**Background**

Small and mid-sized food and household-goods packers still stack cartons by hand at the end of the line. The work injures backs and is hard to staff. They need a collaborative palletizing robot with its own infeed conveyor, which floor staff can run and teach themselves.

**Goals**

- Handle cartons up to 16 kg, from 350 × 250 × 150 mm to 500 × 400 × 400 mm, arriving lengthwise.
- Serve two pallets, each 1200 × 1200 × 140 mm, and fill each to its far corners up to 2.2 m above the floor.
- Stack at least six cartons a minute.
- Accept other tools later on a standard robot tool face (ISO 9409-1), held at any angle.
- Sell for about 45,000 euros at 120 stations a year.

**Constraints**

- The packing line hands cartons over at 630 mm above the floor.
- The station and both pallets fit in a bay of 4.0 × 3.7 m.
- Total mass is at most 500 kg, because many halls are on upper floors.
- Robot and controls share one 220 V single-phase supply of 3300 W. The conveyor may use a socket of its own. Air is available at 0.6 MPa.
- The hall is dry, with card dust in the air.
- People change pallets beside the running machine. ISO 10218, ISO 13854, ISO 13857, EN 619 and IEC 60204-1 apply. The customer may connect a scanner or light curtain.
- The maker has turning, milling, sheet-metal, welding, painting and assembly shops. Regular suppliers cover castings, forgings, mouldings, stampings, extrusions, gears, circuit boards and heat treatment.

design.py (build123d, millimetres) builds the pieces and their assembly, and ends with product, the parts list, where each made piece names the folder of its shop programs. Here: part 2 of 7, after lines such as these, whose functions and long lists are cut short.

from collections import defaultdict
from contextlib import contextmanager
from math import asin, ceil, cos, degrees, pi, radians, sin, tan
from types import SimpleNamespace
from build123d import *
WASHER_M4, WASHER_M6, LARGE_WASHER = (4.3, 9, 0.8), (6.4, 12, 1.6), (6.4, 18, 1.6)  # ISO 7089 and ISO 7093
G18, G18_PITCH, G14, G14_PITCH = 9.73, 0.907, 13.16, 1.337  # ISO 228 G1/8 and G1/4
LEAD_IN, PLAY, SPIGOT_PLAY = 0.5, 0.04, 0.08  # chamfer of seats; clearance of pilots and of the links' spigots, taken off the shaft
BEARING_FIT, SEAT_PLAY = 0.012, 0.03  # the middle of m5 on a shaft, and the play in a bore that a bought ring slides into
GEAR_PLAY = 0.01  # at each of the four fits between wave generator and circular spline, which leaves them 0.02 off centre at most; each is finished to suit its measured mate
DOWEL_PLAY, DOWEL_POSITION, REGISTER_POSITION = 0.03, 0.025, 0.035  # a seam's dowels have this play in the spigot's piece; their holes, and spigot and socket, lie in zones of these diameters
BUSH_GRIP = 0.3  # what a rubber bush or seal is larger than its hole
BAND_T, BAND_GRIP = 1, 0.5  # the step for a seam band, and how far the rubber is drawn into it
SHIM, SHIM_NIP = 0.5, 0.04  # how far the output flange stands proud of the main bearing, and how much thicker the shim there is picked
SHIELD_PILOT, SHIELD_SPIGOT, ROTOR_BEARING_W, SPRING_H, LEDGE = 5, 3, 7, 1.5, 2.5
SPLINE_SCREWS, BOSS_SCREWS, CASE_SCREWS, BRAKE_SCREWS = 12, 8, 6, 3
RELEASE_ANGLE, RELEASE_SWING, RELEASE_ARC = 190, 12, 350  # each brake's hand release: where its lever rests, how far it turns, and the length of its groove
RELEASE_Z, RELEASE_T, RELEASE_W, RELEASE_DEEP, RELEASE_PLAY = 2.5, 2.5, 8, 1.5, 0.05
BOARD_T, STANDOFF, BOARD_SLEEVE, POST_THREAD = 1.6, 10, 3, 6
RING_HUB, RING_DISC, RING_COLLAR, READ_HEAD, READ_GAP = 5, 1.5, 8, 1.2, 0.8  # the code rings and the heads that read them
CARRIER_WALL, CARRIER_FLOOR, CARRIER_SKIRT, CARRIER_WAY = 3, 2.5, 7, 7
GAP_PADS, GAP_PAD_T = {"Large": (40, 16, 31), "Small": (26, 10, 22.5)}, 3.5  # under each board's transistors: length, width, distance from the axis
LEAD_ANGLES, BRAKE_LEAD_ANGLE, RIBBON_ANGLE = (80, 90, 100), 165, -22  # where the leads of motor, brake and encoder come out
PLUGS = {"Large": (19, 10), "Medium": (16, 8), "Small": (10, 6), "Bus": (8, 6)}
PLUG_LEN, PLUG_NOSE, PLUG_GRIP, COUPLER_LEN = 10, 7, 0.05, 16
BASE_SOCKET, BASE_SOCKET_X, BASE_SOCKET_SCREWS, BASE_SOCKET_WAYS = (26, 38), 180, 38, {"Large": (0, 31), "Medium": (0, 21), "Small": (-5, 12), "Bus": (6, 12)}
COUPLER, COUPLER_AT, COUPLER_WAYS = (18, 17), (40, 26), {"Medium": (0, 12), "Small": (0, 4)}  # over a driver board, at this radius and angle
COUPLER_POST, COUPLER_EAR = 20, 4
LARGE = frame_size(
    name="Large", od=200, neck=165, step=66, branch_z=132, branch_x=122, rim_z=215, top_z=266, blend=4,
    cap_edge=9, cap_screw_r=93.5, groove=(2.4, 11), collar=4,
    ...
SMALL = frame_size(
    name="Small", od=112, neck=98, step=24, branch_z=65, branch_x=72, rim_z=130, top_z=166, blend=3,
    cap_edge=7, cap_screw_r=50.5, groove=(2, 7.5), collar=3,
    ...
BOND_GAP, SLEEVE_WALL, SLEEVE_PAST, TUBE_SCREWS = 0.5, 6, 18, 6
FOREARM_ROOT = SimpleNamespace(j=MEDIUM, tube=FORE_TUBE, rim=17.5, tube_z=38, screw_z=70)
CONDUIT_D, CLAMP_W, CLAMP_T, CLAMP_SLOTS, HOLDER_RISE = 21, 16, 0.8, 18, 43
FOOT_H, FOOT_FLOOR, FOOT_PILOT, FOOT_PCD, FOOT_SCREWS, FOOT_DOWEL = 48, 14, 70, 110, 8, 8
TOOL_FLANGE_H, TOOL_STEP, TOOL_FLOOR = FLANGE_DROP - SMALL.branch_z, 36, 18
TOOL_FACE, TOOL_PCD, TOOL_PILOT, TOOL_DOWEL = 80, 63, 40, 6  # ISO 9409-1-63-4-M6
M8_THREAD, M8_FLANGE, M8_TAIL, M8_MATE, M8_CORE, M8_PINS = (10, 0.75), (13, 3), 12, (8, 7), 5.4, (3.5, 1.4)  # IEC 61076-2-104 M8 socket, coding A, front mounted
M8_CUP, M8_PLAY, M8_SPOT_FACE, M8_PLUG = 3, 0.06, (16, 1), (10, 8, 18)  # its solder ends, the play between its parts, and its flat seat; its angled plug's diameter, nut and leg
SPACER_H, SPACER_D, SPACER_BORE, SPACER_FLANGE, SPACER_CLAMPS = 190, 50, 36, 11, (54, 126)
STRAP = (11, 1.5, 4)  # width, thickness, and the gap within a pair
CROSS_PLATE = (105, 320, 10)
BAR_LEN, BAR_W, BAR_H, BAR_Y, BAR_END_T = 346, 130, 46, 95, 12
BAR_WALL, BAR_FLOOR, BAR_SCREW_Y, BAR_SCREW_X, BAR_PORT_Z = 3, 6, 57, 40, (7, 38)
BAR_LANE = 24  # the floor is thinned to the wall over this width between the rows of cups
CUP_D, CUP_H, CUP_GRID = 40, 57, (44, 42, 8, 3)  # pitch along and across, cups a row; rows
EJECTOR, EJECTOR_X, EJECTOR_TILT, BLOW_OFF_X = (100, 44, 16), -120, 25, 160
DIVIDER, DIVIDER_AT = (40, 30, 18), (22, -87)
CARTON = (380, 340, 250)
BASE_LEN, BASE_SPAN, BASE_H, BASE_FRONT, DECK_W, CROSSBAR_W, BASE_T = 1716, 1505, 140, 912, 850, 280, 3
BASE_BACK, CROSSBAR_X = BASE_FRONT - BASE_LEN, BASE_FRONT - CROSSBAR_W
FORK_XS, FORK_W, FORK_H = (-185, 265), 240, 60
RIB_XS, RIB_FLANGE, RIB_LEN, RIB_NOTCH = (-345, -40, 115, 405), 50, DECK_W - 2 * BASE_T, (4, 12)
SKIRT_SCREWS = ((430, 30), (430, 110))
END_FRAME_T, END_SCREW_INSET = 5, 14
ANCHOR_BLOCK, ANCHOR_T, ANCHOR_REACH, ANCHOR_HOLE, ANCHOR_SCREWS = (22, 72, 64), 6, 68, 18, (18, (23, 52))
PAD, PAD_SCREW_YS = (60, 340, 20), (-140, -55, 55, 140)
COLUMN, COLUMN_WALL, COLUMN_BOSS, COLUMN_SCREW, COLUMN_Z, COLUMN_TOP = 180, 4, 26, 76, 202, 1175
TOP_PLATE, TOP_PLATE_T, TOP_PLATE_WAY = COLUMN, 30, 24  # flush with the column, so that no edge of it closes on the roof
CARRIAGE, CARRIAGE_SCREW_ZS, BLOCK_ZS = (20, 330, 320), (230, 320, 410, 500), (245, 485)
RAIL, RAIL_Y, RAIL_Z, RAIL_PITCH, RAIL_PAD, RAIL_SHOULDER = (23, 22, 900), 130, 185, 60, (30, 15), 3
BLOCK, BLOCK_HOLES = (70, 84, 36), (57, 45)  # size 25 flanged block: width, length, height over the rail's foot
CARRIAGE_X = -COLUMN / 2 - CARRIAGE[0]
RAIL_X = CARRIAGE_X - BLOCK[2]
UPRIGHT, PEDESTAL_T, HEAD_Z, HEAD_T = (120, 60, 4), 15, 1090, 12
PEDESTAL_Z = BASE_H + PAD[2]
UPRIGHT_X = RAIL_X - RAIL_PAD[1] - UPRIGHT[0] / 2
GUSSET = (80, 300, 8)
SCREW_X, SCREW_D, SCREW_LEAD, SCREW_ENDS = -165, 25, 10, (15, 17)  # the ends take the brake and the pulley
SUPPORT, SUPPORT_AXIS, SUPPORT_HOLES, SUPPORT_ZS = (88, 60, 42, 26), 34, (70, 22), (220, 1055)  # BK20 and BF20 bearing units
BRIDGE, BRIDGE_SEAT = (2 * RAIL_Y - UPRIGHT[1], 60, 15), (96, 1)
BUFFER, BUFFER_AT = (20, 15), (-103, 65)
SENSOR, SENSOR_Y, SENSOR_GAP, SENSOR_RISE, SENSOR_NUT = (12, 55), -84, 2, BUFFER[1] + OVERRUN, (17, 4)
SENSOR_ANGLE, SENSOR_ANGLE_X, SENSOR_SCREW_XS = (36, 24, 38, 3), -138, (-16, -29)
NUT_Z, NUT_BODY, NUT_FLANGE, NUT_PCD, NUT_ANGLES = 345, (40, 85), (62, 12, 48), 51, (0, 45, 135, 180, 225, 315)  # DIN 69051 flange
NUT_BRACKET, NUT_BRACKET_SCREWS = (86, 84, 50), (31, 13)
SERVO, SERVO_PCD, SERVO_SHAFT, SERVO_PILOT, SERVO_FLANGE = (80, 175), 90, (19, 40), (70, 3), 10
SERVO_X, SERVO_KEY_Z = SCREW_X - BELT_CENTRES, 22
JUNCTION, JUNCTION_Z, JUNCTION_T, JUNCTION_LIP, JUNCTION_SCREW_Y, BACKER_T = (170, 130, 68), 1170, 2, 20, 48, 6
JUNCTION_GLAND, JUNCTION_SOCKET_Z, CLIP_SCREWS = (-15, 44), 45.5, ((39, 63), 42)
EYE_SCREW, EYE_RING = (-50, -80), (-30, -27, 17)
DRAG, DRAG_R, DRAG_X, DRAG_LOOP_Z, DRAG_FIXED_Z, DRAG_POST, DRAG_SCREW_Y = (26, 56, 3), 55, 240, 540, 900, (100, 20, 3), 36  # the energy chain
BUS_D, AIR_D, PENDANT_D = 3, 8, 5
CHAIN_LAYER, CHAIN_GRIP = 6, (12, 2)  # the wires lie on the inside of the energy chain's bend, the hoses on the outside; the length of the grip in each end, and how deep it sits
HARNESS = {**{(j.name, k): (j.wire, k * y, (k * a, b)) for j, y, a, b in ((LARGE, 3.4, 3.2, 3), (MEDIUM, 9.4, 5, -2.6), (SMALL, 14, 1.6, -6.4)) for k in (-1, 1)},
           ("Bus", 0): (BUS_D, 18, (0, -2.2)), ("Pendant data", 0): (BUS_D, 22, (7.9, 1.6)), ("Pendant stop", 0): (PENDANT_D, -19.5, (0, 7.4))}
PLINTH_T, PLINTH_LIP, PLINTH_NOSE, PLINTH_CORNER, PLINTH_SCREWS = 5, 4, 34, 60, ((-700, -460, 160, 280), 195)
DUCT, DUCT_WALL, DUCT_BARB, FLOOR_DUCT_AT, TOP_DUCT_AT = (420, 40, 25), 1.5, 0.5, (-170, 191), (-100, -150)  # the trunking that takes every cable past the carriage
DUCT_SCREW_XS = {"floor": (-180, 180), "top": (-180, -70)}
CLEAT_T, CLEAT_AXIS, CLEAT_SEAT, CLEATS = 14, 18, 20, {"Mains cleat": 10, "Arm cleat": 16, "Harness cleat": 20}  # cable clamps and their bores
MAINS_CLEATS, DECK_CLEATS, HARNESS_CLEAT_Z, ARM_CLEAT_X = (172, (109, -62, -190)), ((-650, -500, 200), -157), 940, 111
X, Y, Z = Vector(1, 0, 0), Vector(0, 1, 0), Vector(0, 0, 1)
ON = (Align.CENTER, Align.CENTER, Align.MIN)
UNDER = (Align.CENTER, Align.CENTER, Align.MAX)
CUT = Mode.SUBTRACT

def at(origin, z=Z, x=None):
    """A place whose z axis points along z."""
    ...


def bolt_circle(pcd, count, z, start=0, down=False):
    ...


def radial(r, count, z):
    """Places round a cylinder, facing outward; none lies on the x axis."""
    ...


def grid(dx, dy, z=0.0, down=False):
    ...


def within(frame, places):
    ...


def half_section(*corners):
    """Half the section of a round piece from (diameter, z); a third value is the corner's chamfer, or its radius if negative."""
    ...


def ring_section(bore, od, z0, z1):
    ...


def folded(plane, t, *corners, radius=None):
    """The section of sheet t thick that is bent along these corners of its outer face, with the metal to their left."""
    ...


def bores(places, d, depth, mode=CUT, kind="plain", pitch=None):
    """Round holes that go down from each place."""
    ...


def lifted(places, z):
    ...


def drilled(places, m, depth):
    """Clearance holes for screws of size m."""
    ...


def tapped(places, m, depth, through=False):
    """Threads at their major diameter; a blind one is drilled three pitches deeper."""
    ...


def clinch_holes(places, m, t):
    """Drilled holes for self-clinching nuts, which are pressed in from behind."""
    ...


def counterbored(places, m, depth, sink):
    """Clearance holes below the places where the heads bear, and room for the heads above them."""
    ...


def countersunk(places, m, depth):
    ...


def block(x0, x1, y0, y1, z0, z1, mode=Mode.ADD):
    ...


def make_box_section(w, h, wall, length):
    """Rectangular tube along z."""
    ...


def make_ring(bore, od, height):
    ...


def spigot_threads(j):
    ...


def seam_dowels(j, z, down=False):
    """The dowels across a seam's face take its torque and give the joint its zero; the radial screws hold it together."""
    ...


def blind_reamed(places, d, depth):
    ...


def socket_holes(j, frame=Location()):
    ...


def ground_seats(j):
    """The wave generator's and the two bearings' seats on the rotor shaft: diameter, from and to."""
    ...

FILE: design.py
def make_rotor_shaft(j, stock=0.0):
    """Hollow shaft for wave generator, two bearings, rotor, brake disc and code ring, with the cable tube's bearing and seal in its end; stock is what the grinder takes off its seats."""
    (cam, _, step), (seat, _, front_top), (_, _, rear_top) = ((d + 2 * stock, start, end) for d, start, end in ground_seats(j))
    hub, shoulder, low, (groove, clip_t) = j.hub - 0.02, j.rotor_bearing[0] + 3.5, j.spline_z - 4, j.clip
    rotor, stack_top, end_bore = j.rotor_bore - PLAY, j.stack_z + j.stack, j.tube_seal[0] - BEARING_FIT
    width, _, length, deep = j.key
    with BuildPart() as shaft:
        revolve(half_section((j.shaft_bore, low), (hub, low, LEAD_IN), (hub, j.spline_z - clip_t - 0.1), (groove, j.spline_z - clip_t - 0.1), (groove, j.spline_z), (cam, j.spline_z),
                             (cam, step), (seat, step, LEAD_IN + stock), (seat, front_top), (shoulder, front_top), (shoulder, j.stack_z - 3), (j.rotor_bore + 3, j.stack_z - 3),
                             (j.rotor_bore + 3, j.stack_z), (rotor, j.stack_z), (rotor, stack_top, LEAD_IN), (shoulder, stack_top), (shoulder, j.rear_z), (seat, j.rear_z),
                             (seat, rear_top, LEAD_IN + stock), (hub, rear_top), (hub, j.shaft_top, 0.3), (end_bore, j.shaft_top, 0.3), (end_bore, j.tube_bearing_z), (j.shaft_bore, j.tube_bearing_z)), Axis.Z)
        with BuildSketch(Plane.YZ.offset(j.hub / 2 - deep)):
            with Locations(*[(0, z) for z in j.key_zs]):
                SlotOverall(length, width, rotation=90)
        extrude(amount=deep + 0.5, mode=CUT)
    return shaft.part


def board_posts(j, z):
    return bolt_circle(j.post_pcd, 4, z, 45)


def carrier_ways(j):
    """The holes for the brake's lead and the encoder's ribbon."""
    return [Rot(0, 0, angle) * at((j.carrier_od / 2, 0, z), X) for angle, z in ((BRAKE_LEAD_ANGLE, j.brake_top - 5), (RIBBON_ANGLE, j.reader_z - CARRIER_WAY / 2))]


def release_notch(j):
    """The notch in the carrier's skirt that the brake's release lever swings in: its middle on the skirt's edge, its diameter and its depth."""
    r = j.carrier_od / 2
    middle = X.rotate(Axis.Z, RELEASE_ANGLE + RELEASE_SWING / 2) * (r - CARRIER_WALL / 2) + Z * (j.case_top - CARRIER_SKIRT)
    return middle, 2 * ceil(r * sin(radians(RELEASE_SWING / 2)) + RELEASE_W / 2 + 1), CARRIER_SKIRT + RELEASE_Z + RELEASE_T + 1


def make_board_carrier(j):
    """A cup that slides onto the motor case with thermal paste: it centres the reading board, and takes the driver board's heat to case and housing."""
    bore, low, under = j.case_od + SEAT_PLAY, j.case_top - CARRIER_SKIRT, j.reader_z + BOARD_T
    seat, ceiling = j.post_pcd + 9 + PLAY, j.reader_z + 0.4
    with BuildPart() as carrier:
        revolve(half_section((bore, low, LEAD_IN), (j.carrier_od, low, LEAD_IN), (j.carrier_od, j.carrier_top, 1), (j.tube_d + 10, j.carrier_top), (j.tube_d + 10, under),
                             (seat, under), (seat, ceiling, LEAD_IN), (bore, ceiling)), Axis.Z)
        drilled(board_posts(j, j.carrier_top), 3, CARRIER_FLOOR)
        bores(carrier_ways(j), CARRIER_WAY, CARRIER_WALL + 1)
        middle, d, deep = release_notch(j)
        with Locations(middle):
            Cylinder(d / 2, deep, align=ON, mode=CUT)
    return carrier.part


def make_driver_board(j):
    """The joint's servo drive, drawn without its components; the wires come up through its middle."""
    with BuildPart() as board:
        revolve(ring_section(j.board_hole, j.board_d, 0, BOARD_T), Axis.Z)
        bores(board_posts(j, BOARD_T), 3.2, BOARD_T)
    return board.part


def make_bearing_ring(bore, od, width, outer):
    """One ring of a rolling bearing with half its raceway; the inner one carries the row of rolling elements."""
    mean, gap = (bore + od) / 2, (od - bore) * 0.14
    with BuildPart() as ring:
        if outer:
            revolve(half_section((mean + gap, 0), (od, 0, LEAD_IN), (od, width, LEAD_IN), (mean + gap, width), (mean + gap, width * 0.7), (mean + 2 * gap, width / 2), (mean + gap, width * 0.3)), Axis.Z)
        else:
            revolve(half_section((bore, 0, LEAD_IN), (mean - gap, 0), (mean - gap, width * 0.2), (mean + gap - 0.1, width * 0.3), (mean + 2 * gap - 0.1, width / 2),
                                 (mean + gap - 0.1, width * 0.7), (mean - gap, width * 0.8), (mean - gap, width), (bore, width, LEAD_IN)), Axis.Z)
    return ring.part


def make_lip_seal(j):
    """Its rubber skin is larger than the bore; the lip is drawn as it lies on its land."""
    od, h = j.seal[0] + BUSH_GRIP, j.seal[1]
    with BuildPart() as seal:
        revolve(half_section((j.land + 1, 0), (od, 0), (od, h, LEAD_IN), (od - 3, h), (od - 3, 1.5), (j.land + 4, 1.5), (j.land + 4, h - 1), (j.land + 1, h - 1), (j.land, h - 2)), Axis.Z)
    return seal.part


def make_tube_seal(j):
    """Keeps the reducer's grease from brake and encoder; its lip faces the tube's bearing."""
    d, (od, h) = j.tube_d - GEAR_PLAY, j.tube_seal
    with BuildPart() as seal:
        revolve(half_section((d + 0.6, h), (od + BUSH_GRIP, h), (od + BUSH_GRIP, 0, 0.3), (od - 1.6, 0), (od - 1.6, h - 1), (d + 2.6, h - 1), (d + 2.6, 0.8), (d + 0.6, 0.8), (d, 1.5)), Axis.Z)
    return seal.part


def make_shim(j):
    return make_ring(j.bearing[0] + 0.1, j.shim_od, SHIM + SHIM_NIP)


def make_circular_spline(j):
    with BuildPart() as spline:
        revolve(half_section((j.pitch_d + 0.2, 0), (j.spline_od, 0, LEAD_IN), (j.spline_od, j.spline_w, LEAD_IN), (j.pitch_d + 0.2, j.spline_w)), Axis.Z)
        drilled(bolt_circle(j.spline_pcd, SPLINE_SCREWS, j.spline_w, 15), j.spline_m, j.spline_w)
    return spline.part


def make_flexspline(j):
    """The thin cup with its boss and clamping washer; the teeth are drawn as a smooth band."""
    t, cup, top, boss = j.pitch_d / 100, j.pitch_d - 1.5, j.cup_depth + j.spline_w - 0.3, j.boss_h + j.washer
    with BuildPart() as flexspline:
        revolve(half_section((j.boss_bore, 0, LEAD_IN), (j.boss_d, 0), (j.boss_d, 0.5), (cup, 0.5, -3 * t), (cup, j.cup_depth), (j.pitch_d - 0.2, j.cup_depth), (j.pitch_d - 0.2, top),
                             (cup - 2 * t, top), (cup - 2 * t, 0.5 + t, -2 * t), (j.boss_d, 0.5 + t), (j.boss_d, boss), (j.boss_bore, boss)), Axis.Z)
        drilled(bolt_circle(j.boss_pcd, BOSS_SCREWS, boss), j.boss_m, boss)
    return flexspline.part


def keyway(j, z0, z1):
    block(0, j.hub / 2 - j.key[3] + j.key[1] + 0.2, -j.key[0] / 2, j.key[0] / 2, z0, z1, CUT)


def make_wave_generator(j):
    """Cam and thin ball bearing, with a hub that bears on the fixed bearing's inner ring; it is drawn round, without its ellipse of a few tenths."""
    od, ball, top = j.pitch_d * 0.98 - 1.7, j.pitch_d * 0.07, j.spline_w - 0.5
    race, hub, length = od - 1.7 * ball, j.rotor_bearing[0] + 3.5, j.front_z - j.spline_z
    with BuildPart() as plug:
        revolve(half_section((j.hub, 0), (od, 0, LEAD_IN), (od, top), (race + 0.8 * ball, top), (race + 0.8 * ball, top / 2), (race - 0.8 * ball, top / 2), (race - 0.8 * ball, top),
                             (hub, top), (hub, length), (j.hub, length, LEAD_IN)), Axis.Z)
        with Locations(*bolt_circle(race, 23, top / 2)):
            Sphere(ball / 2)
        keyway(j, 0, length)
    return plug.part


def stator_slots(j, shrink=0.0):
    depth = (j.stator - j.air_d) / 2 - 5
    with BuildSketch() as slots:
        with PolarLocations(j.air_d / 2 + 1.5 + depth / 2, j.slots):
            Rectangle(depth - shrink, pi * j.air_d / j.slots * 0.55 - shrink)
    return slots.sketch


def make_stator_stack(j):
    with BuildPart() as stack:
        revolve(ring_section(j.air_d, j.stator - 0.05, 0, j.stack), Axis.Z)
        extrude(stator_slots(j), j.stack, mode=CUT)
    return stack.part


def make_stator_windings(j):
    with BuildPart() as windings:
        for z in (-j.overhang, j.stack):
            revolve(half_section((j.air_d + 2, z, 1), (j.stator - 5.5, z, 1), (j.stator - 5.5, z + j.overhang, 1), (j.air_d + 2, z + j.overhang, 1)), Axis.Z)
        extrude(stator_slots(j, 0.4), j.stack)
    return windings.part


def make_rotor(j):
    with BuildPart() as rotor:
        revolve(ring_section(j.rotor_bore, j.air_d - 1.2, 0, j.stack), Axis.Z)
        with PolarLocations(j.air_d / 2 - 0.6, j.poles):
            Box(4, 1, j.stack, align=ON, mode=CUT)  # gaps between the magnets
    return rotor.part


def make_brake_body(j):
    """Friction plate, armature and coil housing, with the groove that the release ring turns in."""
    with BuildPart() as brake:
        revolve(half_section((j.hub + 10, 0), (j.brake_od, 0), (j.brake_od, j.brake_h, LEAD_IN), (j.hub + 10, j.brake_h), (j.hub + 10, 5.5), (j.brake_pcd - 8, 5.5), (j.brake_pcd - 8, 2), (j.hub + 10, 2)), Axis.Z)
        drilled(bolt_circle(j.brake_pcd, BRAKE_SCREWS, j.brake_h), j.brake_m, j.brake_h)
        bores(board_posts(j, j.brake_h), 3, POST_THREAD + 1.5)
        revolve(ring_section(j.brake_od - 2 * RELEASE_DEEP, j.brake_od + 1, RELEASE_Z, RELEASE_Z + RELEASE_T), Axis.Z, RELEASE_ARC, mode=CUT)
    return brake.part


def make_brake_release(j):
    """The brake's hand release: a ring whose lever stands up beside the driver board. Its ball ramps, which lift the armature and turn it back when it is let go, are left out."""
    low, high = RELEASE_Z + RELEASE_PLAY, RELEASE_Z + RELEASE_T - RELEASE_PLAY
    with BuildPart() as release:
        revolve(ring_section(j.brake_od + 2 * RELEASE_PLAY, j.brake_od + 2 * RELEASE_DEEP, low, high), Axis.Z)
        revolve(ring_section(j.brake_od - 2 * (RELEASE_DEEP - RELEASE_PLAY), j.brake_od + 1, low, high), Axis.Z, RELEASE_ARC - RELEASE_SWING)
        lever = folded(Plane.XZ, high - low, (j.brake_od / 2 + 0.5, low), (j.release_r + RELEASE_T, low), (j.release_r + RELEASE_T, j.board_z + BOARD_T - j.case_top))
        extrude(Rot(0, 0, RELEASE_ANGLE) * lever, RELEASE_W / 2, both=True)
    return release.part


def make_brake_disc(j):
    with BuildPart() as disc:
        revolve(half_section((j.hub, 1), (j.hub + 8, 1), (j.hub + 8, 2.1), (j.brake_pcd - 10, 2.1), (j.brake_pcd - 10, 5.4), (j.hub + 8, 5.4), (j.hub + 8, j.brake_h - 1), (j.hub, j.brake_h - 1)), Axis.Z)
        keyway(j, 0, j.brake_h)
    return disc.part


def motor_ring_screw(d):
    return at((-d / 2, 0, RING_HUB / 2), -X)


def output_ring_screw(d):
    return at((-d / 2, 0, RING_COLLAR - 3), -X)


def make_motor_code_ring(j):
    """A cup round the output's ring, so that both tracks lie in one plane; each ring is set to a height gauge and locked by its set screw."""
    od, track = j.tube_d + 30, j.track_z - j.ring_z
    with BuildPart() as ring:
        revolve(half_section((j.hub, 0), (od, 0), (od, track), (od - 10, track), (od - 10, RING_HUB), (j.hub, RING_HUB)), Axis.Z)
        bores([motor_ring_screw(od)], 3, od / 2)
    return ring.part


def make_output_code_ring(j):
    collar = j.tube_d + 8
    with BuildPart() as ring:
        revolve(half_section((j.tube_d, 0), (collar + 10, 0), (collar + 10, RING_DISC), (collar, RING_DISC), (collar, RING_COLLAR), (j.tube_d, RING_COLLAR)), Axis.Z)
        bores([output_ring_screw(collar)], 3, collar / 2)
    return ring.part


def make_reading_board(j):
    with BuildPart() as board:
        revolve(ring_section(j.tube_d + 9, j.post_pcd + 9, 0, BOARD_T), Axis.Z)
        bores(board_posts(j, BOARD_T), 3.2, BOARD_T)
        with Locations((j.tube_d / 2 + 12.5, 0), (-j.tube_d / 2 - 6.5, 0)):
            Box(3, 5, READ_HEAD, align=UNDER)  # one head over each track
        with PolarLocations(j.post_pcd / 2, 1, RIBBON_ANGLE):
            Box(6, 8, 5, align=UNDER)  # the ribbon's socket
    return board.part


def make_gap_pad(board):
    """At its free thickness; the board squeezes it down to its sleeves."""
    with BuildPart() as pad:
        Box(*GAP_PADS[board][:2], GAP_PAD_T, align=ON)
    return pad.part


def make_key(width, height, length):
    """Parallel key with round ends, lying on z = 0 along x."""
    with BuildPart() as key:
        with BuildSketch():
            SlotOverall(length, width)
        extrude(amount=height)
    return key.part


def make_circlip(groove, t):
    with BuildPart() as clip:
        revolve(ring_section(groove, groove * 1.2, 0, t), Axis.Z)
        block(-groove, 0, -1.5, 1.5, 0, t, CUT)
    return clip.part


def make_carrier_bush():
    """Lines a wire's way through a board carrier; z = 0 is the carrier's outside."""
    with BuildPart() as bush:
        revolve(ring_section(CARRIER_WAY - 1.5, CARRIER_WAY + BUSH_GRIP, -CARRIER_WALL, 1), Axis.Z)
    return bush.part


def make_lead_bush(j):
    """Lines a hole in the motor case that one phase leaves by; z = 0 is the case's outside."""
    with BuildPart() as bush:
        revolve(ring_section(j.lead_d - 1, j.lead_d + BUSH_GRIP, -(j.case_od - j.stator) / 2 - 1.8, 1), Axis.Z)
    return bush.part


def make_wave_spring(j):
    """Drawn as a plain ring of its fitted height."""
    return make_ring(j.rotor_bearing[1] - 4.5, j.rotor_bearing[1] - 0.2, SPRING_H)


def make_seam_band(j):
    """Drawn at its stretched size, and half a millimetre into its step for the grip."""
    return make_ring(j.neck - 2 * (BAND_T + BAND_GRIP), j.neck, j.band_w)


def make_standoff(height):
    with BuildPart() as standoff:
        with BuildSketch():
            RegularPolygon(2.75, 6, major_radius=False)
        extrude(amount=height)
        Cylinder(1.5, POST_THREAD, align=UNDER)
        bores([at((0, 0, height))], 3, height - 2)
    return standoff.part


def plug_nose(size, grip=0.0):
    """Two bevelled corners let it in one way only."""
    w, h = PLUGS[size]
    with BuildSketch() as nose:
        Rectangle(w - 2 + grip, h - 2 + grip)
        chamfer(nose.vertices().group_by(Axis.X)[0], h / 4)
    return nose.sketch


def make_plug(size):
    """Its shoulder is z = 0; the sprung contacts that grip are drawn as a tight nose."""
    w, h = PLUGS[size]
    with BuildPart() as plug:
        with BuildSketch():
            RectangleRounded(w, h, h / 3)
        extrude(amount=PLUG_LEN)
        extrude(plug_nose(size, PLUG_GRIP), 0.5 - PLUG_NOSE)
    return plug.part


def mouth(way, side):
    """Where a plug enters a coupler, which lies along x."""
    return at((side * COUPLER_LEN / 2, *way), X * side, Y)


def make_coupler(size, ways):
    """A block with a mouth in each end for each of its ways."""
    with BuildPart() as coupler:
        Box(COUPLER_LEN, *size, align=ON)
        for name, way in ways.items():
            for side in (-1, 1):
                extrude(mouth(way, side) * plug_nose(name), -PLUG_NOSE, mode=CUT)
    return coupler.part


def base_socket_screws(z):
    return [at((0, side * BASE_SOCKET_SCREWS / 2, z)) for side in (-1, 1)]


def make_base_socket():
    """In the junction box: the energy chain's wires plug into one end, and the arm's into the other."""
    with BuildPart() as socket:
        add(make_coupler(BASE_SOCKET, BASE_SOCKET_WAYS))
        with BuildSketch():
            SlotCenterToCenter(BASE_SOCKET_SCREWS, 10, rotation=90)
        extrude(amount=COUPLER_EAR)
        drilled(base_socket_screws(COUPLER_EAR), 4, COUPLER_EAR)
    return socket.part


def over_the_board():
    return Rot(0, 0, COUPLER_AT[1]) * Pos(COUPLER_AT[0], 0, COUPLER_POST)


def make_joint_coupler():
    """Under the caps of J1 to J4, on two of the driver board's screws: it parts the pairs that only pass through the joint."""
    posts = within(over_the_board().inverse(), board_posts(LARGE, COUPLER_POST)[:2])
    near, far = (post.position for post in posts)
    with BuildPart() as coupler:
        add(make_coupler(COUPLER, COUPLER_WAYS))
        with BuildSketch():
            SlotCenterPoint((near + far) / 2, far, 9)
        extrude(amount=COUPLER_EAR)
        drilled(lifted(posts, COUPLER_EAR), 3, COUPLER_EAR)
    return coupler.part


# ---------------------------------------------------------------- links
def sleeve_corners(end):
    """From the tube's end face round the sleeve that is bonded into it."""
    od, wall = end.tube
    sleeve, tip = od - 2 * wall - BOND_GAP, end.screw_z + SLEEVE_PAST
    return [(od, end.tube_z), (sleeve, end.tube_z), (sleeve, tip, 1), (od - 2 * wall - 2 * SLEEVE_WALL, tip, LEAD_IN), (od - 2 * wall - 2 * SLEEVE_WALL, end.tube_z - 4)]


def sleeve_threads(end):
    tapped(radial(end.tube[0] / 2 - end.tube[1], TUBE_SCREWS, end.screw_z), 4, SLEEVE_WALL + 0.5, through=True)


def flare(end):
    """A hollow blend from the fitting's rim down to the tube."""
    if end.j.neck - end.tube[0] < 10:
        return [(end.j.neck, end.rim)]
    return [(end.j.neck, end.rim, -2), (end.tube[0], end.rim + 3, -min((end.j.neck - end.tube[0]) / 3, 12))]


def make_tube_fitting(end):
    """A tube's end with the spigot that enters a housing's branch."""
    j = end.j
    with BuildPart() as fitting:
        revolve(half_section((j.spigot_bore, -j.spigot_len, LEAD_IN), (j.spigot - SPIGOT_PLAY, -j.spigot_len, 1), (j.spigot - SPIGOT_PLAY, 0), (j.neck, 0, LEAD_IN), *flare(end),
                             *sleeve_corners(end), (j.spigot_bore, -4)), Axis.Z)
        spigot_threads(j)
        blind_reamed(seam_dowels(j, 0, down=True), j.dowel[0] + DOWEL_PLAY, j.collar + 0.3)
        sleeve_threads(end)
    return fitting.part


def make_forearm_root():
    """The forearm tube's end with the socket that takes J4's output."""
    end, j = FOREARM_ROOT, FOREARM_ROOT.j
    deep = j.spigot_len + 1
    with BuildPart() as fitting:
        revolve(half_section((j.spigot, 0, LEAD_IN), (j.neck - 2 * BAND_T, 0), (j.neck - 2 * BAND_T, j.band_w), (j.neck, j.band_w), (j.neck, end.rim + 3, -2),
                             (end.tube[0], end.rim + 9, -10), *sleeve_corners(end)[:-1], (end.tube[0] - 2 * end.tube[1] - 2 * SLEEVE_WALL, deep, 3), (j.spigot, deep)), Axis.Z)
        socket_holes(j, Rot(180, 0, 0))
        sleeve_threads(end)
    return fitting.part


def tube_screws(first, second, length):
    r = first.tube[0] / 2 - 0.3
    return radial(r, TUBE_SCREWS, first.screw_z - first.tube_z) + radial(r, TUBE_SCREWS, length - second.screw_z + second.tube_z)


def make_link_tube(first, second, length):
    od, wall = first.tube
    with BuildPart() as tube:
        revolve(ring_section(od - 2 * wall, od, 0, length), Axis.Z)
        countersunk(tube_screws(first, second, length), 4, wall)
    return tube.part


def socket_corners(j):
    """A round piece's socket for a joint's output, and the step for the seam band; the face is z = 0."""
    return [(j.spigot, 0, LEAD_IN), (j.neck - 2 * BAND_T, 0), (j.neck - 2 * BAND_T, -j.band_w), (j.neck, -j.band_w)]


def foot_screws():
    return bolt_circle(FOOT_PCD, FOOT_SCREWS, FOOT_FLOOR - FOOT_H, 22.5)


def foot_dowel(z):
    return at((-FOOT_PCD / 2, 0, z))


def make_arm_foot():
    j = LARGE
    with BuildPart() as foot:
        revolve(half_section(*socket_corners(j), (j.neck, -FOOT_H, 1), (FOOT_PILOT - PLAY, -FOOT_H), (FOOT_PILOT - PLAY, -FOOT_H - 3, LEAD_IN), (FOOT_PILOT - 12, -FOOT_H - 3, 1),
                             (FOOT_PILOT - 12, FOOT_FLOOR - FOOT_H, 1), (j.spigot, FOOT_FLOOR - FOOT_H)), Axis.Z)
        socket_holes(j)
        drilled(foot_screws(), 10, FOOT_FLOOR)
        bores([foot_dowel(FOOT_FLOOR - FOOT_H)], FOOT_DOWEL + 0.02, FOOT_FLOOR, kind="reamed")
    return foot.part


def tool_socket():
    """On the spot face in the flange's side."""
    return at((0, M8_SPOT_FACE[1] - TOOL_FACE / 2, -TOOL_STEP - 14), -Y)


def make_tool_flange():
    """Its lower face is ISO 9409-1-63-4-M6; the tool's socket is screwed into its side."""
    j, low = SMALL, -TOOL_FLANGE_H
    with BuildPart() as flange:
        revolve(half_section(*socket_corners(j), (j.neck, -TOOL_STEP + 12, 1), (j.neck - 8, -TOOL_STEP + 12), (j.neck - 8, -TOOL_STEP, 3), (TOOL_FACE, -TOOL_STEP), (TOOL_FACE, low, 1),
                             (TOOL_PILOT, low, LEAD_IN), (TOOL_PILOT, low + 6), (TOOL_PILOT - 10, low + 6), (TOOL_PILOT - 10, low + TOOL_FLOOR), (TOOL_FACE - 16, low + TOOL_FLOOR),
                             (TOOL_FACE - 16, -j.spigot_len - 1), (j.spigot, -j.spigot_len - 1)), Axis.Z)
        socket_holes(j)
        tapped(bolt_circle(TOOL_PCD, 4, low, 45, down=True), 6, 12)
        bores(bolt_circle(TOOL_PCD, 1, low, down=True), TOOL_DOWEL, 8, kind="reamed")
        bores(bolt_circle(TOOL_PCD, 1, low, down=True), TOOL_DOWEL - 0.2, 10, kind="core")
        bores([tool_socket()], M8_THREAD[0], 9, kind="through thread", pitch=M8_THREAD[1])
        bores(lifted([tool_socket()], M8_SPOT_FACE[1]), *M8_SPOT_FACE, kind="counterbore")
    return flange.part


def make_band_clamp(tube):
    """Worm-drive band round a tube, drawn tight."""
    with BuildPart() as clamp:
        revolve(ring_section(tube, tube + 2 * CLAMP_T, -CLAMP_W / 2, CLAMP_W / 2), Axis.Z)
        with PolarLocations(tube / 2, CLAMP_SLOTS, -140, 90):
            Box(4 * CLAMP_T, 1.6, CLAMP_W / 2, mode=CUT)  # the slots that the worm runs in
        with Locations(Rot(0, 0, -40) * at((tube / 2 + 5.4, 0, 0), Y)):
            Box(10, CLAMP_W, 18)
            Cylinder(4, 30)
    return clamp.part


def make_conduit_holder(tube, rise):
    """A post on the band with the eye that the conduit runs through."""
    with BuildPart() as holder:
        block(tube / 2 + CLAMP_T, tube / 2 + rise - CONDUIT_D / 2, -7, 7, -CLAMP_W / 2, CLAMP_W / 2)
        with Locations((tube / 2 + rise, 0)):
            Cylinder(CONDUIT_D / 2 + 6, CLAMP_W)
            Cylinder(CONDUIT_D / 2 + 0.5, CLAMP_W, mode=CUT)
    return holder.part


# ---------------------------------------------------------------- gripper
def make_tool_spacer():
    """A spool from the tool flange (z = 0) down to the cross plate; a driver reaches the upper screws through the lower flange."""
    low = -SPACER_H
    with BuildPart() as spacer:
        revolve(half_section((SPACER_BORE, 4, LEAD_IN), (TOOL_PILOT - PLAY, 4, LEAD_IN), (TOOL_PILOT - PLAY, 0), (TOOL_FACE, 0, 1), (TOOL_FACE, -SPACER_FLANGE), (SPACER_D, -SPACER_FLANGE),
                             (SPACER_D, low + SPACER_FLANGE), (TOOL_FACE, low + SPACER_FLANGE), (TOOL_FACE, low, 1), (TOOL_PILOT - PLAY, low), (TOOL_PILOT - PLAY, low - 4, LEAD_IN),
                             (SPACER_BORE, low - 4, LEAD_IN)), Axis.Z)
        drilled(bolt_circle(TOOL_PCD, 4, 0, 45), 6, SPACER_FLANGE)
        bores(bolt_circle(TOOL_PCD, 1, 0), TOOL_DOWEL + 0.02, SPACER_FLANGE, kind="reamed")
        bores(bolt_circle(TOOL_PCD, 4, low, 45, down=True), 10.5, SPACER_FLANGE)
        drilled(bolt_circle(TOOL_PCD, 4, low, down=True), 6, SPACER_FLANGE)
    return spacer.part


def bar_screws(z):
    return [at((x, side * BAR_Y + y, z)) for side in (-1, 1) for x in (-BAR_SCREW_X, BAR_SCREW_X) for y in (-BAR_SCREW_Y, BAR_SCREW_Y)]


def divider_screws(z):
    return [at((0, side * 9, z)) for side in (-1, 1)]


def make_cross_plate():
    w, length, t = CROSS_PLATE
    with BuildPart() as plate:
        with BuildSketch():
            RectangleRounded(w, length, 6)
            with GridLocations(0, length - 66, 1, 2):
                RectangleRounded(w - 45, 38, 8, mode=CUT)  # lightening windows
        extrude(amount=t)
        bores([at((0, 0, t))], TOOL_PILOT, t)
        drilled(bar_screws(t), 6, t)
        tapped(bolt_circle(TOOL_PCD, 4, t), 6, t, through=True)
        bores(bolt_circle(TOOL_PCD, 4, t, 45), 10.5, t)
        tapped(within(Pos(DIVIDER_AT), divider_screws(t)), 4, t, through=True)
    return plate.part


def cup_places():
    along, across, count, rows = CUP_GRID
    return [at(((k - (count - 1) / 2) * along, (row - (rows - 1) / 2) * across, 0), -Z) for k in range(count) for row in range(rows)]


def bar_end_screws(x):
    return [at((x, y, z), X if x > 0 else -X) for y in (-BAR_SCREW_Y, BAR_SCREW_Y) for z in BAR_PORT_Z]


def bar_section():
    """The gripper bar's profile: one vacuum chamber, a thick floor over each row of cups, corner bosses, a rib under the roof and a groove along each side."""
    with BuildSketch() as section:
        with Locations((0, BAR_H / 2)):
            RectangleRounded(BAR_W, BAR_H, 3)
        with BuildSketch(mode=CUT) as chamber:
            w, boss = BAR_W / 2 - BAR_WALL - 1.5, BAR_SCREW_Y - 7
            half = [(boss, BAR_FLOOR), (boss, 14), (w, 14), (w, 28), (boss, 28), (boss, BAR_H - BAR_WALL), (8, BAR_H - BAR_WALL), (8, BAR_H - 11)]
            Polygon(*half, *[(-y, z) for y, z in half[::-1]], align=None)
            with Locations(*[(side * CUP_GRID[1] / 2, BAR_FLOOR) for side in (-1, 1)]):
                Trapezoid(BAR_LANE, BAR_FLOOR - BAR_WALL, 35, rotation=180, align=(Align.CENTER, Align.MIN))
            fillet(chamber.vertices(), 2)
        with Locations((-BAR_W / 2, 21), (BAR_W / 2, 21)):
            RectangleRounded(3, 8, 1, mode=CUT)
    return section.sketch


def ejector_screws(z):
    return [at((EJECTOR_X + dx, 0, z)) for dx in (-32, 32)]


def make_gripper_bar():
    with BuildPart() as bar:
        extrude(Plane.YZ * bar_section(), BAR_LEN / 2, both=True)
        bores(cup_places(), G18, BAR_FLOOR, kind="through thread")
        tapped(grid(2 * BAR_SCREW_X, 2 * BAR_SCREW_Y, BAR_H), 6, 12)
        tapped(ejector_screws(BAR_H), 4, 6.5)
        tapped(bar_end_screws(BAR_LEN / 2) + bar_end_screws(-BAR_LEN / 2), 4, 11)
        bores([at((EJECTOR_X, 0, BAR_H))], 8.5, 11)
        bores([at((BLOW_OFF_X, 0, BAR_H))], G18, 11, kind="through thread")
    return bar.part

def make_bar_end(t, sink=0.0):
    """The black end plate, or without counterbores its gasket at its free thickness; x across the bar, y up."""
    holes = [at((y, z, t - sink)) for y in (-BAR_SCREW_Y, BAR_SCREW_Y) for z in BAR_PORT_Z]
    with BuildPart() as plate:
        with BuildSketch():
            with Locations((0, BAR_H / 2)):
                RectangleRounded(BAR_W, BAR_H, 3)
        extrude(amount=t)
        counterbored(holes, 4, t, sink) if sink else bores(holes, WASHER_M4[1] + 0.4, t)
    return plate.part


def make_suction_cup():
    """Bellows of two and a half folds; z = 0 is the gripper bar's underside and z points down."""
    outer = [(16, 5), (16, 14), (CUP_D - 3, 23, -1.5), (22, 30), (CUP_D - 3, 37, -1.5), (22, 44), (CUP_D, CUP_H - 1), (CUP_D, CUP_H)]
    inner = [(CUP_D - 3, CUP_H), (17, 44), (CUP_D - 11, 37), (17, 30), (CUP_D - 11, 23), (8, 14), (8, 5)]
    with BuildPart() as cup:
        revolve(half_section(*outer, *inner), Axis.Z)
    return cup.part


def make_cup_nipple():
    with BuildPart() as nipple:
        with BuildSketch():
            RegularPolygon(7, 6, major_radius=False)
        extrude(amount=5)
        revolve(ring_section(0, G18, -BAR_FLOOR, 0), Axis.Z)
        revolve(ring_section(0, 8, 5, 13), Axis.Z)
        Hole(2)
    return nipple.part


def ejector_inlet():
    """Its mouth; it leans upward, so that the hose clears the cross plate."""
    return Pos(EJECTOR[0] / 2 - 3, 0, EJECTOR[2] / 2) * Rot(0, 90 - EJECTOR_TILT, 0) * Pos(0, 0, 15)


def make_ejector():
    """Multi-stage ejector with silencer and vacuum switch; it sucks through its underside, and takes its air at +x."""
    length, w, h = EJECTOR
    with BuildPart() as ejector:
        Box(length, w, h, align=ON)
        fillet(ejector.edges().filter_by(Axis.X).group_by(Axis.Z)[-1], 4)
        bores([ejector_inlet()], 13, 15, Mode.ADD)
        bores([ejector_inlet()], 8, 14)
        bores([at((0, 0, 0), -Z)], 8.5, h / 2)
        with Locations(*[(x, y, h / 2) for x in (-42, -36, -24, -18) for y in (-w / 2, w / 2)]):
            Box(3, 4, 8, mode=CUT)
        drilled(within(Pos(-EJECTOR_X, 0), ejector_screws(h)), 4, h)
    return ejector.part


def divider_ports():
    """Suction air: inlet, near and far outlet; then the same for the blow-off air."""
    w, length, h = DIVIDER
    return [at((-11, length / 2, h / 2), Y), at((-w / 2, -8, h / 2), -X), at((-11, 0, h)), at((11, length / 2, h / 2), Y), at((w / 2, -8, h / 2), X), at((w / 2, 4, h / 2), X)]


def make_air_divider():
    """Shares each of the conduit's two lines between the two bars."""
    with BuildPart() as divider:
        Box(*DIVIDER, align=ON)
        fillet(divider.edges().filter_by(Axis.Z), 2)
        bores(divider_ports(), 8, 8)
        drilled(divider_screws(DIVIDER[2]), 4, DIVIDER[2])
    return divider.part


def make_push_in_fitting(thread_d, body):
    """For 8 mm tube."""
    with BuildPart() as fitting:
        revolve(half_section((5, -7), (thread_d, -7, LEAD_IN), (thread_d, 0), (body, 0), (body, 16, 1), (11, 16), (11, 19), (body - 1, 19), (body - 1, 21), (8, 21), (8, 6), (5, 6)), Axis.Z)
    return fitting.part


def make_spacer_eye():
    """The conduit's eye, which two straps hold on the spacer."""
    with BuildPart() as eye:
        with Locations((SPACER_D / 2 + CONDUIT_D / 2 + 4, 0)):
            Cylinder(CONDUIT_D / 2 + 3.5, 2 * STRAP[0] + STRAP[2])
            Cylinder(CONDUIT_D / 2 + 0.5, 2 * STRAP[0] + STRAP[2], mode=CUT)
        Cylinder(SPACER_D / 2 + STRAP[1], 2 * STRAP[0] + STRAP[2], mode=CUT)
    return eye.part


def make_carton():
    with BuildPart() as carton:
        Box(*CARTON, align=ON)
        with Locations((0, 0, 4)):
            Box(*(size - 8 for size in CARTON), align=ON, mode=CUT)
    return carton.part


def floor_duct(side):
    """On the plinth, under the carriage's lowest place: mains on the near side, signals on the far side."""
    return Pos(FLOOR_DUCT_AT[0], side * FLOOR_DUCT_AT[1], BASE_H + PLINTH_T)


def top_duct():
    """On the pedestal's head plate, over the carriage's highest place."""
    return Pos(*TOP_DUCT_AT, HEAD_Z + HEAD_T)


def duct_screws(kind, z=0.0):
    return [at((x, 0, z)) for x in DUCT_SCREW_XS[kind]]


def make_duct():
    """Its walls step in at the top, and have a barb for the lid."""
    (length, w, h), t = DUCT, DUCT_WALL
    y, top = w / 2 - t, h - t
    side = [(w / 2, 0), (w / 2, top - 5), (y - DUCT_BARB, top - 5), (y - DUCT_BARB, top - 2), (y, top - 2), (y - DUCT_BARB, top), (y - t, top), (y - t, top - 6), (y, top - 7), (y, t)]
    with BuildPart() as duct:
        with BuildSketch(Plane.YZ):
            Polygon(*side, *[(-a, z) for a, z in side[::-1]], align=None)
        extrude(amount=length / 2, both=True)
        drilled(duct_screws("floor", t) + duct_screws("top", t)[1:], 4, t)
    return duct.part


def make_duct_lid():
    (length, w, h), t = DUCT, DUCT_WALL
    y, top = w / 2 - t, h - t
    side = [(y, top), (y, top - 2), (y - DUCT_BARB, top - 2), (y, top - 4.5), (w / 2, top - 4.5), (w / 2, h)]
    with BuildPart() as lid:
        with BuildSketch(Plane.YZ):
            Polygon(*side, *[(-a, z) for a, z in side[::-1]], align=None)
        extrude(amount=length / 2, both=True)
    return lid.part


def cleat_screws(piece, places, z=0.0):
    return [place * at((0, side * (CLEATS[piece] / 2 + 7), z)) for place in places for side in (-1, 1)]


def make_cleat(piece):
    """Its two halves squeeze the cable, which runs along x; they are drawn as one."""
    bore = CLEATS[piece]
    with BuildPart() as cleat:
        Box(CLEAT_T, bore + 24, CLEAT_SEAT, align=ON)
        with Locations(at((0, 0, CLEAT_AXIS), X)):
            Cylinder(bore / 2 + 3, CLEAT_T)
            Cylinder(bore / 2, CLEAT_T, mode=CUT)
        drilled(cleat_screws(piece, [Location()], CLEAT_SEAT), 4, CLEAT_SEAT)
    return cleat.part


def deck_cleats():
    xs, y = DECK_CLEATS
    return [Pos(x, y, BASE_H) for x in xs]


def backplate_cleats():
    u, vs = MAINS_CLEATS
    return [at((u, v, 0), Z, -Y) for v in vs]


def harness_cleat():
    """On the back of the near upright."""
    return at((UPRIGHT_X - UPRIGHT[0] / 2, -RAIL_Y, HARNESS_CLEAT_Z), -X, Z)


def junction_floor(x):
    return Pos(x, 0, JUNCTION_Z + JUNCTION_T)


def make_chain_grip():
    """Slit rubber that takes the pull of each wire and hose in an end of the energy chain; x points outward from the chain's bend."""
    deep, w, wall = DRAG
    with BuildPart() as grip:
        Box(deep + BUSH_GRIP, w - 2 * wall + BUSH_GRIP, CHAIN_GRIP[0])
        for d, y, _ in HARNESS.values():
            with Locations((-CHAIN_LAYER, y)):
                Hole(d / 2)
        with Locations((CHAIN_LAYER, -AIR_D), (CHAIN_LAYER, AIR_D)):
            Hole(AIR_D / 2)
    return grip.part


# ---------------------------------------------------------------- base
def plinth_screws(z):
    xs, y = PLINTH_SCREWS
    return [at((x, side * y, z)) for x in xs for side in (-1, 1)]


def skirt_screws():
    return [at((x, side * DECK_W / 2, z), Y * side) for x, z in SKIRT_SCREWS for side in (-1, 1)]


def make_deck():
    """The leg of the T: top and two skirts, with the recesses for a fork."""
    w = DECK_W / 2
    with BuildPart() as deck:
        extrude(folded(Plane.YZ.offset(BASE_BACK), BASE_T, (w, 0), (w, BASE_H), (-w, BASE_H), (-w, 0)), CROSSBAR_X - BASE_BACK)
        with BuildSketch(Plane.XZ):
            with Locations(*[(x, 0) for x in FORK_XS]):
                Trapezoid(FORK_W, FORK_H, 48, align=(Align.CENTER, Align.MIN))
        extrude(amount=DECK_W, both=True, mode=CUT)
        clinch_holes(plinth_screws(BASE_H) + skirt_screws(), 6, BASE_T)
        clinch_holes(cleat_screws("Mains cleat", deck_cleats()), 4, BASE_T)
    return deck.part


def make_crossbar():
    w = CROSSBAR_W / 2
    with BuildPart() as bar:
        extrude(folded(Plane.XZ, BASE_T, (w, 0), (w, BASE_H), (-w, BASE_H), (-w, 0)), BASE_SPAN / 2 - BASE_T, both=True)
    return bar.part


def closing_plate(width, height, corner):
    with BuildSketch() as plate:
        Rectangle(width, height, align=(Align.CENTER, Align.MIN))
        fillet(plate.vertices().group_by(Axis.Y)[-1], corner)
    return plate.sketch


def make_back_plate():
    with BuildPart() as plate:
        extrude(closing_plate(DECK_W - 2 * BASE_T, BASE_H - BASE_T, BASE_T + 1), BASE_T)
    return plate.part


def end_screws(z):
    return within(Pos(0, BASE_H / 2), grid(CROSSBAR_W - 2 * END_SCREW_INSET, BASE_H - 2 * END_SCREW_INSET, z))


def make_end_frame():
    """Welded into each end of the crossbar; it takes the end cap's screws."""
    with BuildPart() as frame:
        extrude(closing_plate(CROSSBAR_W - 2 * BASE_T, BASE_H - BASE_T, BASE_T + 1), END_FRAME_T)
        with BuildSketch():
            with Locations((0, BASE_H / 2)):
                RectangleRounded(CROSSBAR_W - 56, BASE_H - 50, 15)
        extrude(amount=END_FRAME_T, mode=CUT)
        tapped(end_screws(END_FRAME_T), 5, END_FRAME_T, through=True)
    return frame.part


def make_end_cap():
    with BuildPart() as cap:
        extrude(closing_plate(CROSSBAR_W, BASE_H, 2 * BASE_T), BASE_T)
        drilled(end_screws(BASE_T), 5, BASE_T)
    return cap.part


def make_base_rib():
    """A channel that stands on the floor and is welded to the deck's underside and to both its skirts; notches clear the deck's bends."""
    w, h = RIB_FLANGE / 2, BASE_H - BASE_T
    with BuildPart() as rib:
        extrude(folded(Plane.XZ, BASE_T, (w, h), (-w, h), (-w, 0), (w, 0)), RIB_LEN / 2, both=True)
        with Locations((0, -RIB_LEN / 2, h), (0, RIB_LEN / 2, h)):
            Box(RIB_FLANGE, 2 * RIB_NOTCH[0], RIB_NOTCH[1], align=UNDER, mode=CUT)
    return rib.part


def make_pedestal_pad():
    """Welded on the deck over a rib, then tapped in line with its twin."""
    with BuildPart() as pad:
        Box(*PAD, align=ON)
        tapped([at((0, y, PAD[2])) for y in PAD_SCREW_YS], 12, PAD[2], through=True)
    return pad.part


def anchor_screws(x):
    y, zs = ANCHOR_SCREWS
    return [at((x, side * y, z), X) for side in (-1, 1) for z in zs]


def make_anchor_block():
    t, w, h = ANCHOR_BLOCK
    with BuildPart() as anchor:
        block(0, t, -w / 2, w / 2, 0, h)
        tapped(anchor_screws(t), 10, t, through=True)
    return anchor.part


def make_anchor_bracket():
    _, w, h = ANCHOR_BLOCK
    with BuildPart() as bracket:
        extrude(folded(Plane.XZ, ANCHOR_T, (0, h), (0, 0), (ANCHOR_REACH, 0), radius=8), w / 2, both=True)
        fillet(bracket.edges().filter_by(Axis.Z).group_by(Axis.X)[-1], ANCHOR_T)
        drilled(anchor_screws(ANCHOR_T), 10, ANCHOR_T)
        bores([at((ANCHOR_REACH - 24, 0, ANCHOR_T))], ANCHOR_HOLE, ANCHOR_T)  # M16 floor anchor
    return bracket.part


# ---------------------------------------------------------------- lift
def pedestal_screws(z):
    return [at((x, y, z)) for x in RIB_XS[:2] for y in PAD_SCREW_YS if x > RAIL_X or abs(y) < RAIL_Y - UPRIGHT[1] or abs(y) > RAIL_Y + 5]


def buffer_places(z, way):
    return [at((BUFFER_AT[0], side * BUFFER_AT[1], z), way) for side in (-1, 1)]


def sensor_angle(upper):
    """Where a limit switch's angle stands on the pedestal's foot or hangs under its head plate; x points to the carriage."""
    return at((SENSOR_ANGLE_X, SENSOR_Y, HEAD_Z if upper else PEDESTAL_Z + PEDESTAL_T), -Z if upper else Z, X)


def sensor_screws(z):
    return [at((x, 0, z)) for x in SENSOR_SCREW_XS]


def make_pedestal_foot():
    x0, x1 = RIB_XS[0] - PAD[0] / 2, RIB_XS[1] + PAD[0] / 2
    with BuildPart() as foot:
        with BuildSketch():
            with Locations(((x0 + x1) / 2, 0)):
                RectangleRounded(x1 - x0, PAD[1], 10)
            with Locations((UPRIGHT_X, 0)):
                RectangleRounded(170, 140, 20, mode=CUT)
        extrude(amount=PEDESTAL_T)
        drilled(pedestal_screws(PEDESTAL_T), 12, PEDESTAL_T)
        tapped(buffer_places(PEDESTAL_T, Z), 6, PEDESTAL_T, through=True)
        tapped(within(Pos(SENSOR_ANGLE_X, SENSOR_Y), sensor_screws(PEDESTAL_T)), 5, PEDESTAL_T, through=True)
    return foot.part


def make_upright():
    with BuildPart() as upright:
        add(make_box_section(*UPRIGHT, HEAD_Z - PEDESTAL_Z - PEDESTAL_T))
        bores([at((-UPRIGHT[0] / 2, 0, z), -X) for z in (360, 860)], 10, UPRIGHT[2])  # vents
        tapped(cleat_screws("Harness cleat", [Pos(-UPRIGHT_X, RAIL_Y, -PEDESTAL_Z - PEDESTAL_T) * harness_cleat()]), 4, UPRIGHT[2], through=True)
    return upright.part


def make_gusset():
    w, h, t = GUSSET
    with BuildPart() as gusset:
        with BuildSketch():
            Polygon((0, 12), (12, 0), (w, 0), (w, 15), (15, h), (0, h), align=None)
        extrude(amount=t)
    return gusset.part


def rail_screws(z):
    return [at((x, 0, z)) for x in range(RAIL_PITCH // 2, RAIL[2], RAIL_PITCH)]


def make_rail_pad():
    """Welded along an upright, then milled and tapped in line with its twin; the rail is pushed against its shoulder."""
    w, t = RAIL_PAD
    with BuildPart() as pad:
        block(0, RAIL[2], -w / 2, w / 2, 0, t)
        block(0, RAIL[2], RAIL[0] / 2, w / 2, t, t + RAIL_SHOULDER)
        tapped(rail_screws(t), 6, t, through=True)
    return pad.part


def make_bridge():
    """Welded between the uprights; its seat for a bearing unit, z = 0, is then milled and tapped in one set-up with the rail pads. x is upward."""
    (length, h, t), (seat, deep) = BRIDGE, BRIDGE_SEAT
    with BuildPart() as bridge:
        block(-h / 2, h / 2, -length / 2, length / 2, deep - t, deep)
        Box(h, seat, deep, align=ON, mode=CUT)
        tapped(grid(SUPPORT_HOLES[1], SUPPORT_HOLES[0]), 8, t - deep, through=True)
    return bridge.part


def servo_screws(z):
    return within(Pos(SERVO_X, 0), bolt_circle(SERVO_PCD, 4, z, 45))


def make_head_plate():
    """Ties the uprights together; it carries the servo in oversize holes that let it tension the belt, and the upper buffers on two fingers."""
    back, front, w, finger = SERVO_X - SERVO[0] / 2 - 12, RAIL_X - 4, RAIL_Y + UPRIGHT[1] / 2 + 8, BUFFER_AT[1]
    side = [(back, 60), (UPRIGHT_X - UPRIGHT[0] / 2 - 8, w), (front, w), (front, finger + 18), (BUFFER_AT[0] + 10, finger + 18), (BUFFER_AT[0] + 10, finger - 15), (SCREW_X - 45, finger - 15)]
    with BuildPart() as plate:
        with BuildSketch() as outline:
            Polygon(*side[::-1], *[(x, -y) for x, y in side], align=None)
            fillet(outline.vertices(), 6)
            with Locations((SERVO_X, 0)):
                Circle(SERVO_PILOT[0] / 2 + 2, mode=CUT)
        extrude(amount=HEAD_T)
        bores(servo_screws(HEAD_T), 9, HEAD_T)
        tapped(buffer_places(HEAD_T, Z), 6, HEAD_T, through=True)
        tapped(within(Pos(SENSOR_ANGLE_X, SENSOR_Y), sensor_screws(HEAD_T)), 5, HEAD_T, through=True)
        tapped(within(Pos(0, 0, -HEAD_Z) * top_duct(), duct_screws("top")), 4, HEAD_T, through=True)
    return plate.part


def block_screws(x):
    across, along = BLOCK_HOLES
    return [at((x, side * RAIL_Y + a * across / 2, z + b * along / 2), X) for side in (-1, 1) for z in BLOCK_ZS for a in (-1, 1) for b in (-1, 1)]


def column_screws(x):
    return [at((x, side * COLUMN_SCREW, z), -X) for side in (-1, 1) for z in CARRIAGE_SCREW_ZS]


def nut_bracket_screws(x):
    y, z = NUT_BRACKET_SCREWS
    return [at((x, a * y, NUT_Z + NUT_BRACKET[2] / 2 + b * z), -X) for a in (-1, 1) for b in (-1, 1)]


def make_carriage():
    """The plate between the four blocks and the column; its origin is the middle of its lower back edge."""
    t, w, h = CARRIAGE
    here = Pos(0, 0, -COLUMN_Z)
    with BuildPart() as carriage:
        with BuildSketch(Plane.YZ):
            RectangleRounded(w + 8, h, 8, align=(Align.CENTER, Align.MIN))
        extrude(amount=t)
        drilled(within(here, block_screws(t)), 8, t)
        counterbored(within(here, column_screws(8.5)), 8, t - 8.5, 9)
        tapped(within(here, nut_bracket_screws(0)), 8, t, through=True)
    return carriage.part


def column_section():
    """Square aluminium profile with a solid boss in each corner."""
    inner, boss = COLUMN / 2 - COLUMN_WALL, COLUMN / 2 - COLUMN_BOSS
    with BuildSketch() as section:
        RectangleRounded(COLUMN, COLUMN, 4)
        with BuildSketch(mode=CUT) as hollow:
            Rectangle(2 * inner, 2 * boss)
            Rectangle(2 * boss, 2 * inner)
            fillet(hollow.vertices(), 4)
    return section.sketch


def make_column():
    with BuildPart() as column:
        extrude(column_section(), COLUMN_TOP - COLUMN_Z)
        tapped(within(Pos(0, 0, -COLUMN_Z), column_screws(-COLUMN / 2)), 8, 16)
        tapped(grid(2 * COLUMN_SCREW, 2 * COLUMN_SCREW, COLUMN_TOP - COLUMN_Z), 10, 24)
    return column.part


def junction_screws(x):
    return [at((x, side * JUNCTION_SCREW_Y, TOP_PLATE_T / 2), X) for side in (-1, 1)]


def eye_screw():
    return at((*EYE_SCREW, TOP_PLATE_T))


def make_top_plate():
    """Closes the column and carries the arm's foot; the wires come in through its side."""
    with BuildPart() as plate:
        Box(TOP_PLATE, TOP_PLATE, TOP_PLATE_T, align=ON)
        fillet(plate.edges().filter_by(Axis.Z), 4)
        bores([at((0, 0, TOP_PLATE_T))], FOOT_PILOT, TOP_PLATE_T)
        counterbored(grid(2 * COLUMN_SCREW, 2 * COLUMN_SCREW, TOP_PLATE_T - 10.5), 10, TOP_PLATE_T - 10.5, 11)
        tapped(bolt_circle(FOOT_PCD, FOOT_SCREWS, TOP_PLATE_T, 22.5), 10, TOP_PLATE_T, through=True)
        bores([foot_dowel(TOP_PLATE_T)], FOOT_DOWEL, 10, kind="reamed")
        bores([foot_dowel(TOP_PLATE_T)], FOOT_DOWEL - 0.2, 12, kind="core")
        bores([at((TOP_PLATE / 2, 0, TOP_PLATE_T / 2), X)], TOP_PLATE_WAY, TOP_PLATE / 2 - FOOT_PILOT / 2 + 3)
        tapped(junction_screws(TOP_PLATE / 2) + [eye_screw()], 5, 12)
    return plate.part


def nut_screws(z):
    return [Rot(0, 0, angle) * at((NUT_PCD / 2, 0, z), -Z) for angle in NUT_ANGLES]


def make_nut_bracket():
    """Sits on the ball nut's flange; the origin is on the screw's axis."""
    length, w, h = NUT_BRACKET
    front = CARRIAGE_X - SCREW_X
    with BuildPart() as bracket:
        block(front - length, front, -w / 2, w / 2, 0, h)
        bores([at((0, 0, h))], NUT_BODY[0] + 0.1, h)
        tapped(nut_screws(0), 6, 15)
        drilled(within(Pos(0, 0, -NUT_Z), nut_bracket_screws(front - length)), 8, length)
    return bracket.part


def lid_screws(y):
    return [at((x, side * y, JUNCTION[2] - 10), Y * side) for x in (-60, 60) for side in (-1, 1)]


def junction_ports():
    """The conduit's gland in the near side, and the socket in the end."""
    return at((JUNCTION_GLAND[0], -JUNCTION[1] / 2, JUNCTION_GLAND[1]), -Y), at((JUNCTION[0] / 2, 0, JUNCTION_SOCKET_Z), X)


def clip_screws():
    """In the near side; they fill the threads for a hose clip."""
    xs, z = CLIP_SCREWS
    return [at((x, -JUNCTION[1] / 2, z), -Y) for x in xs]


def junction_floor_nuts():
    return cleat_screws("Arm cleat", [junction_floor(ARM_CLEAT_X)]) + within(junction_floor(BASE_SOCKET_X), base_socket_screws(0))
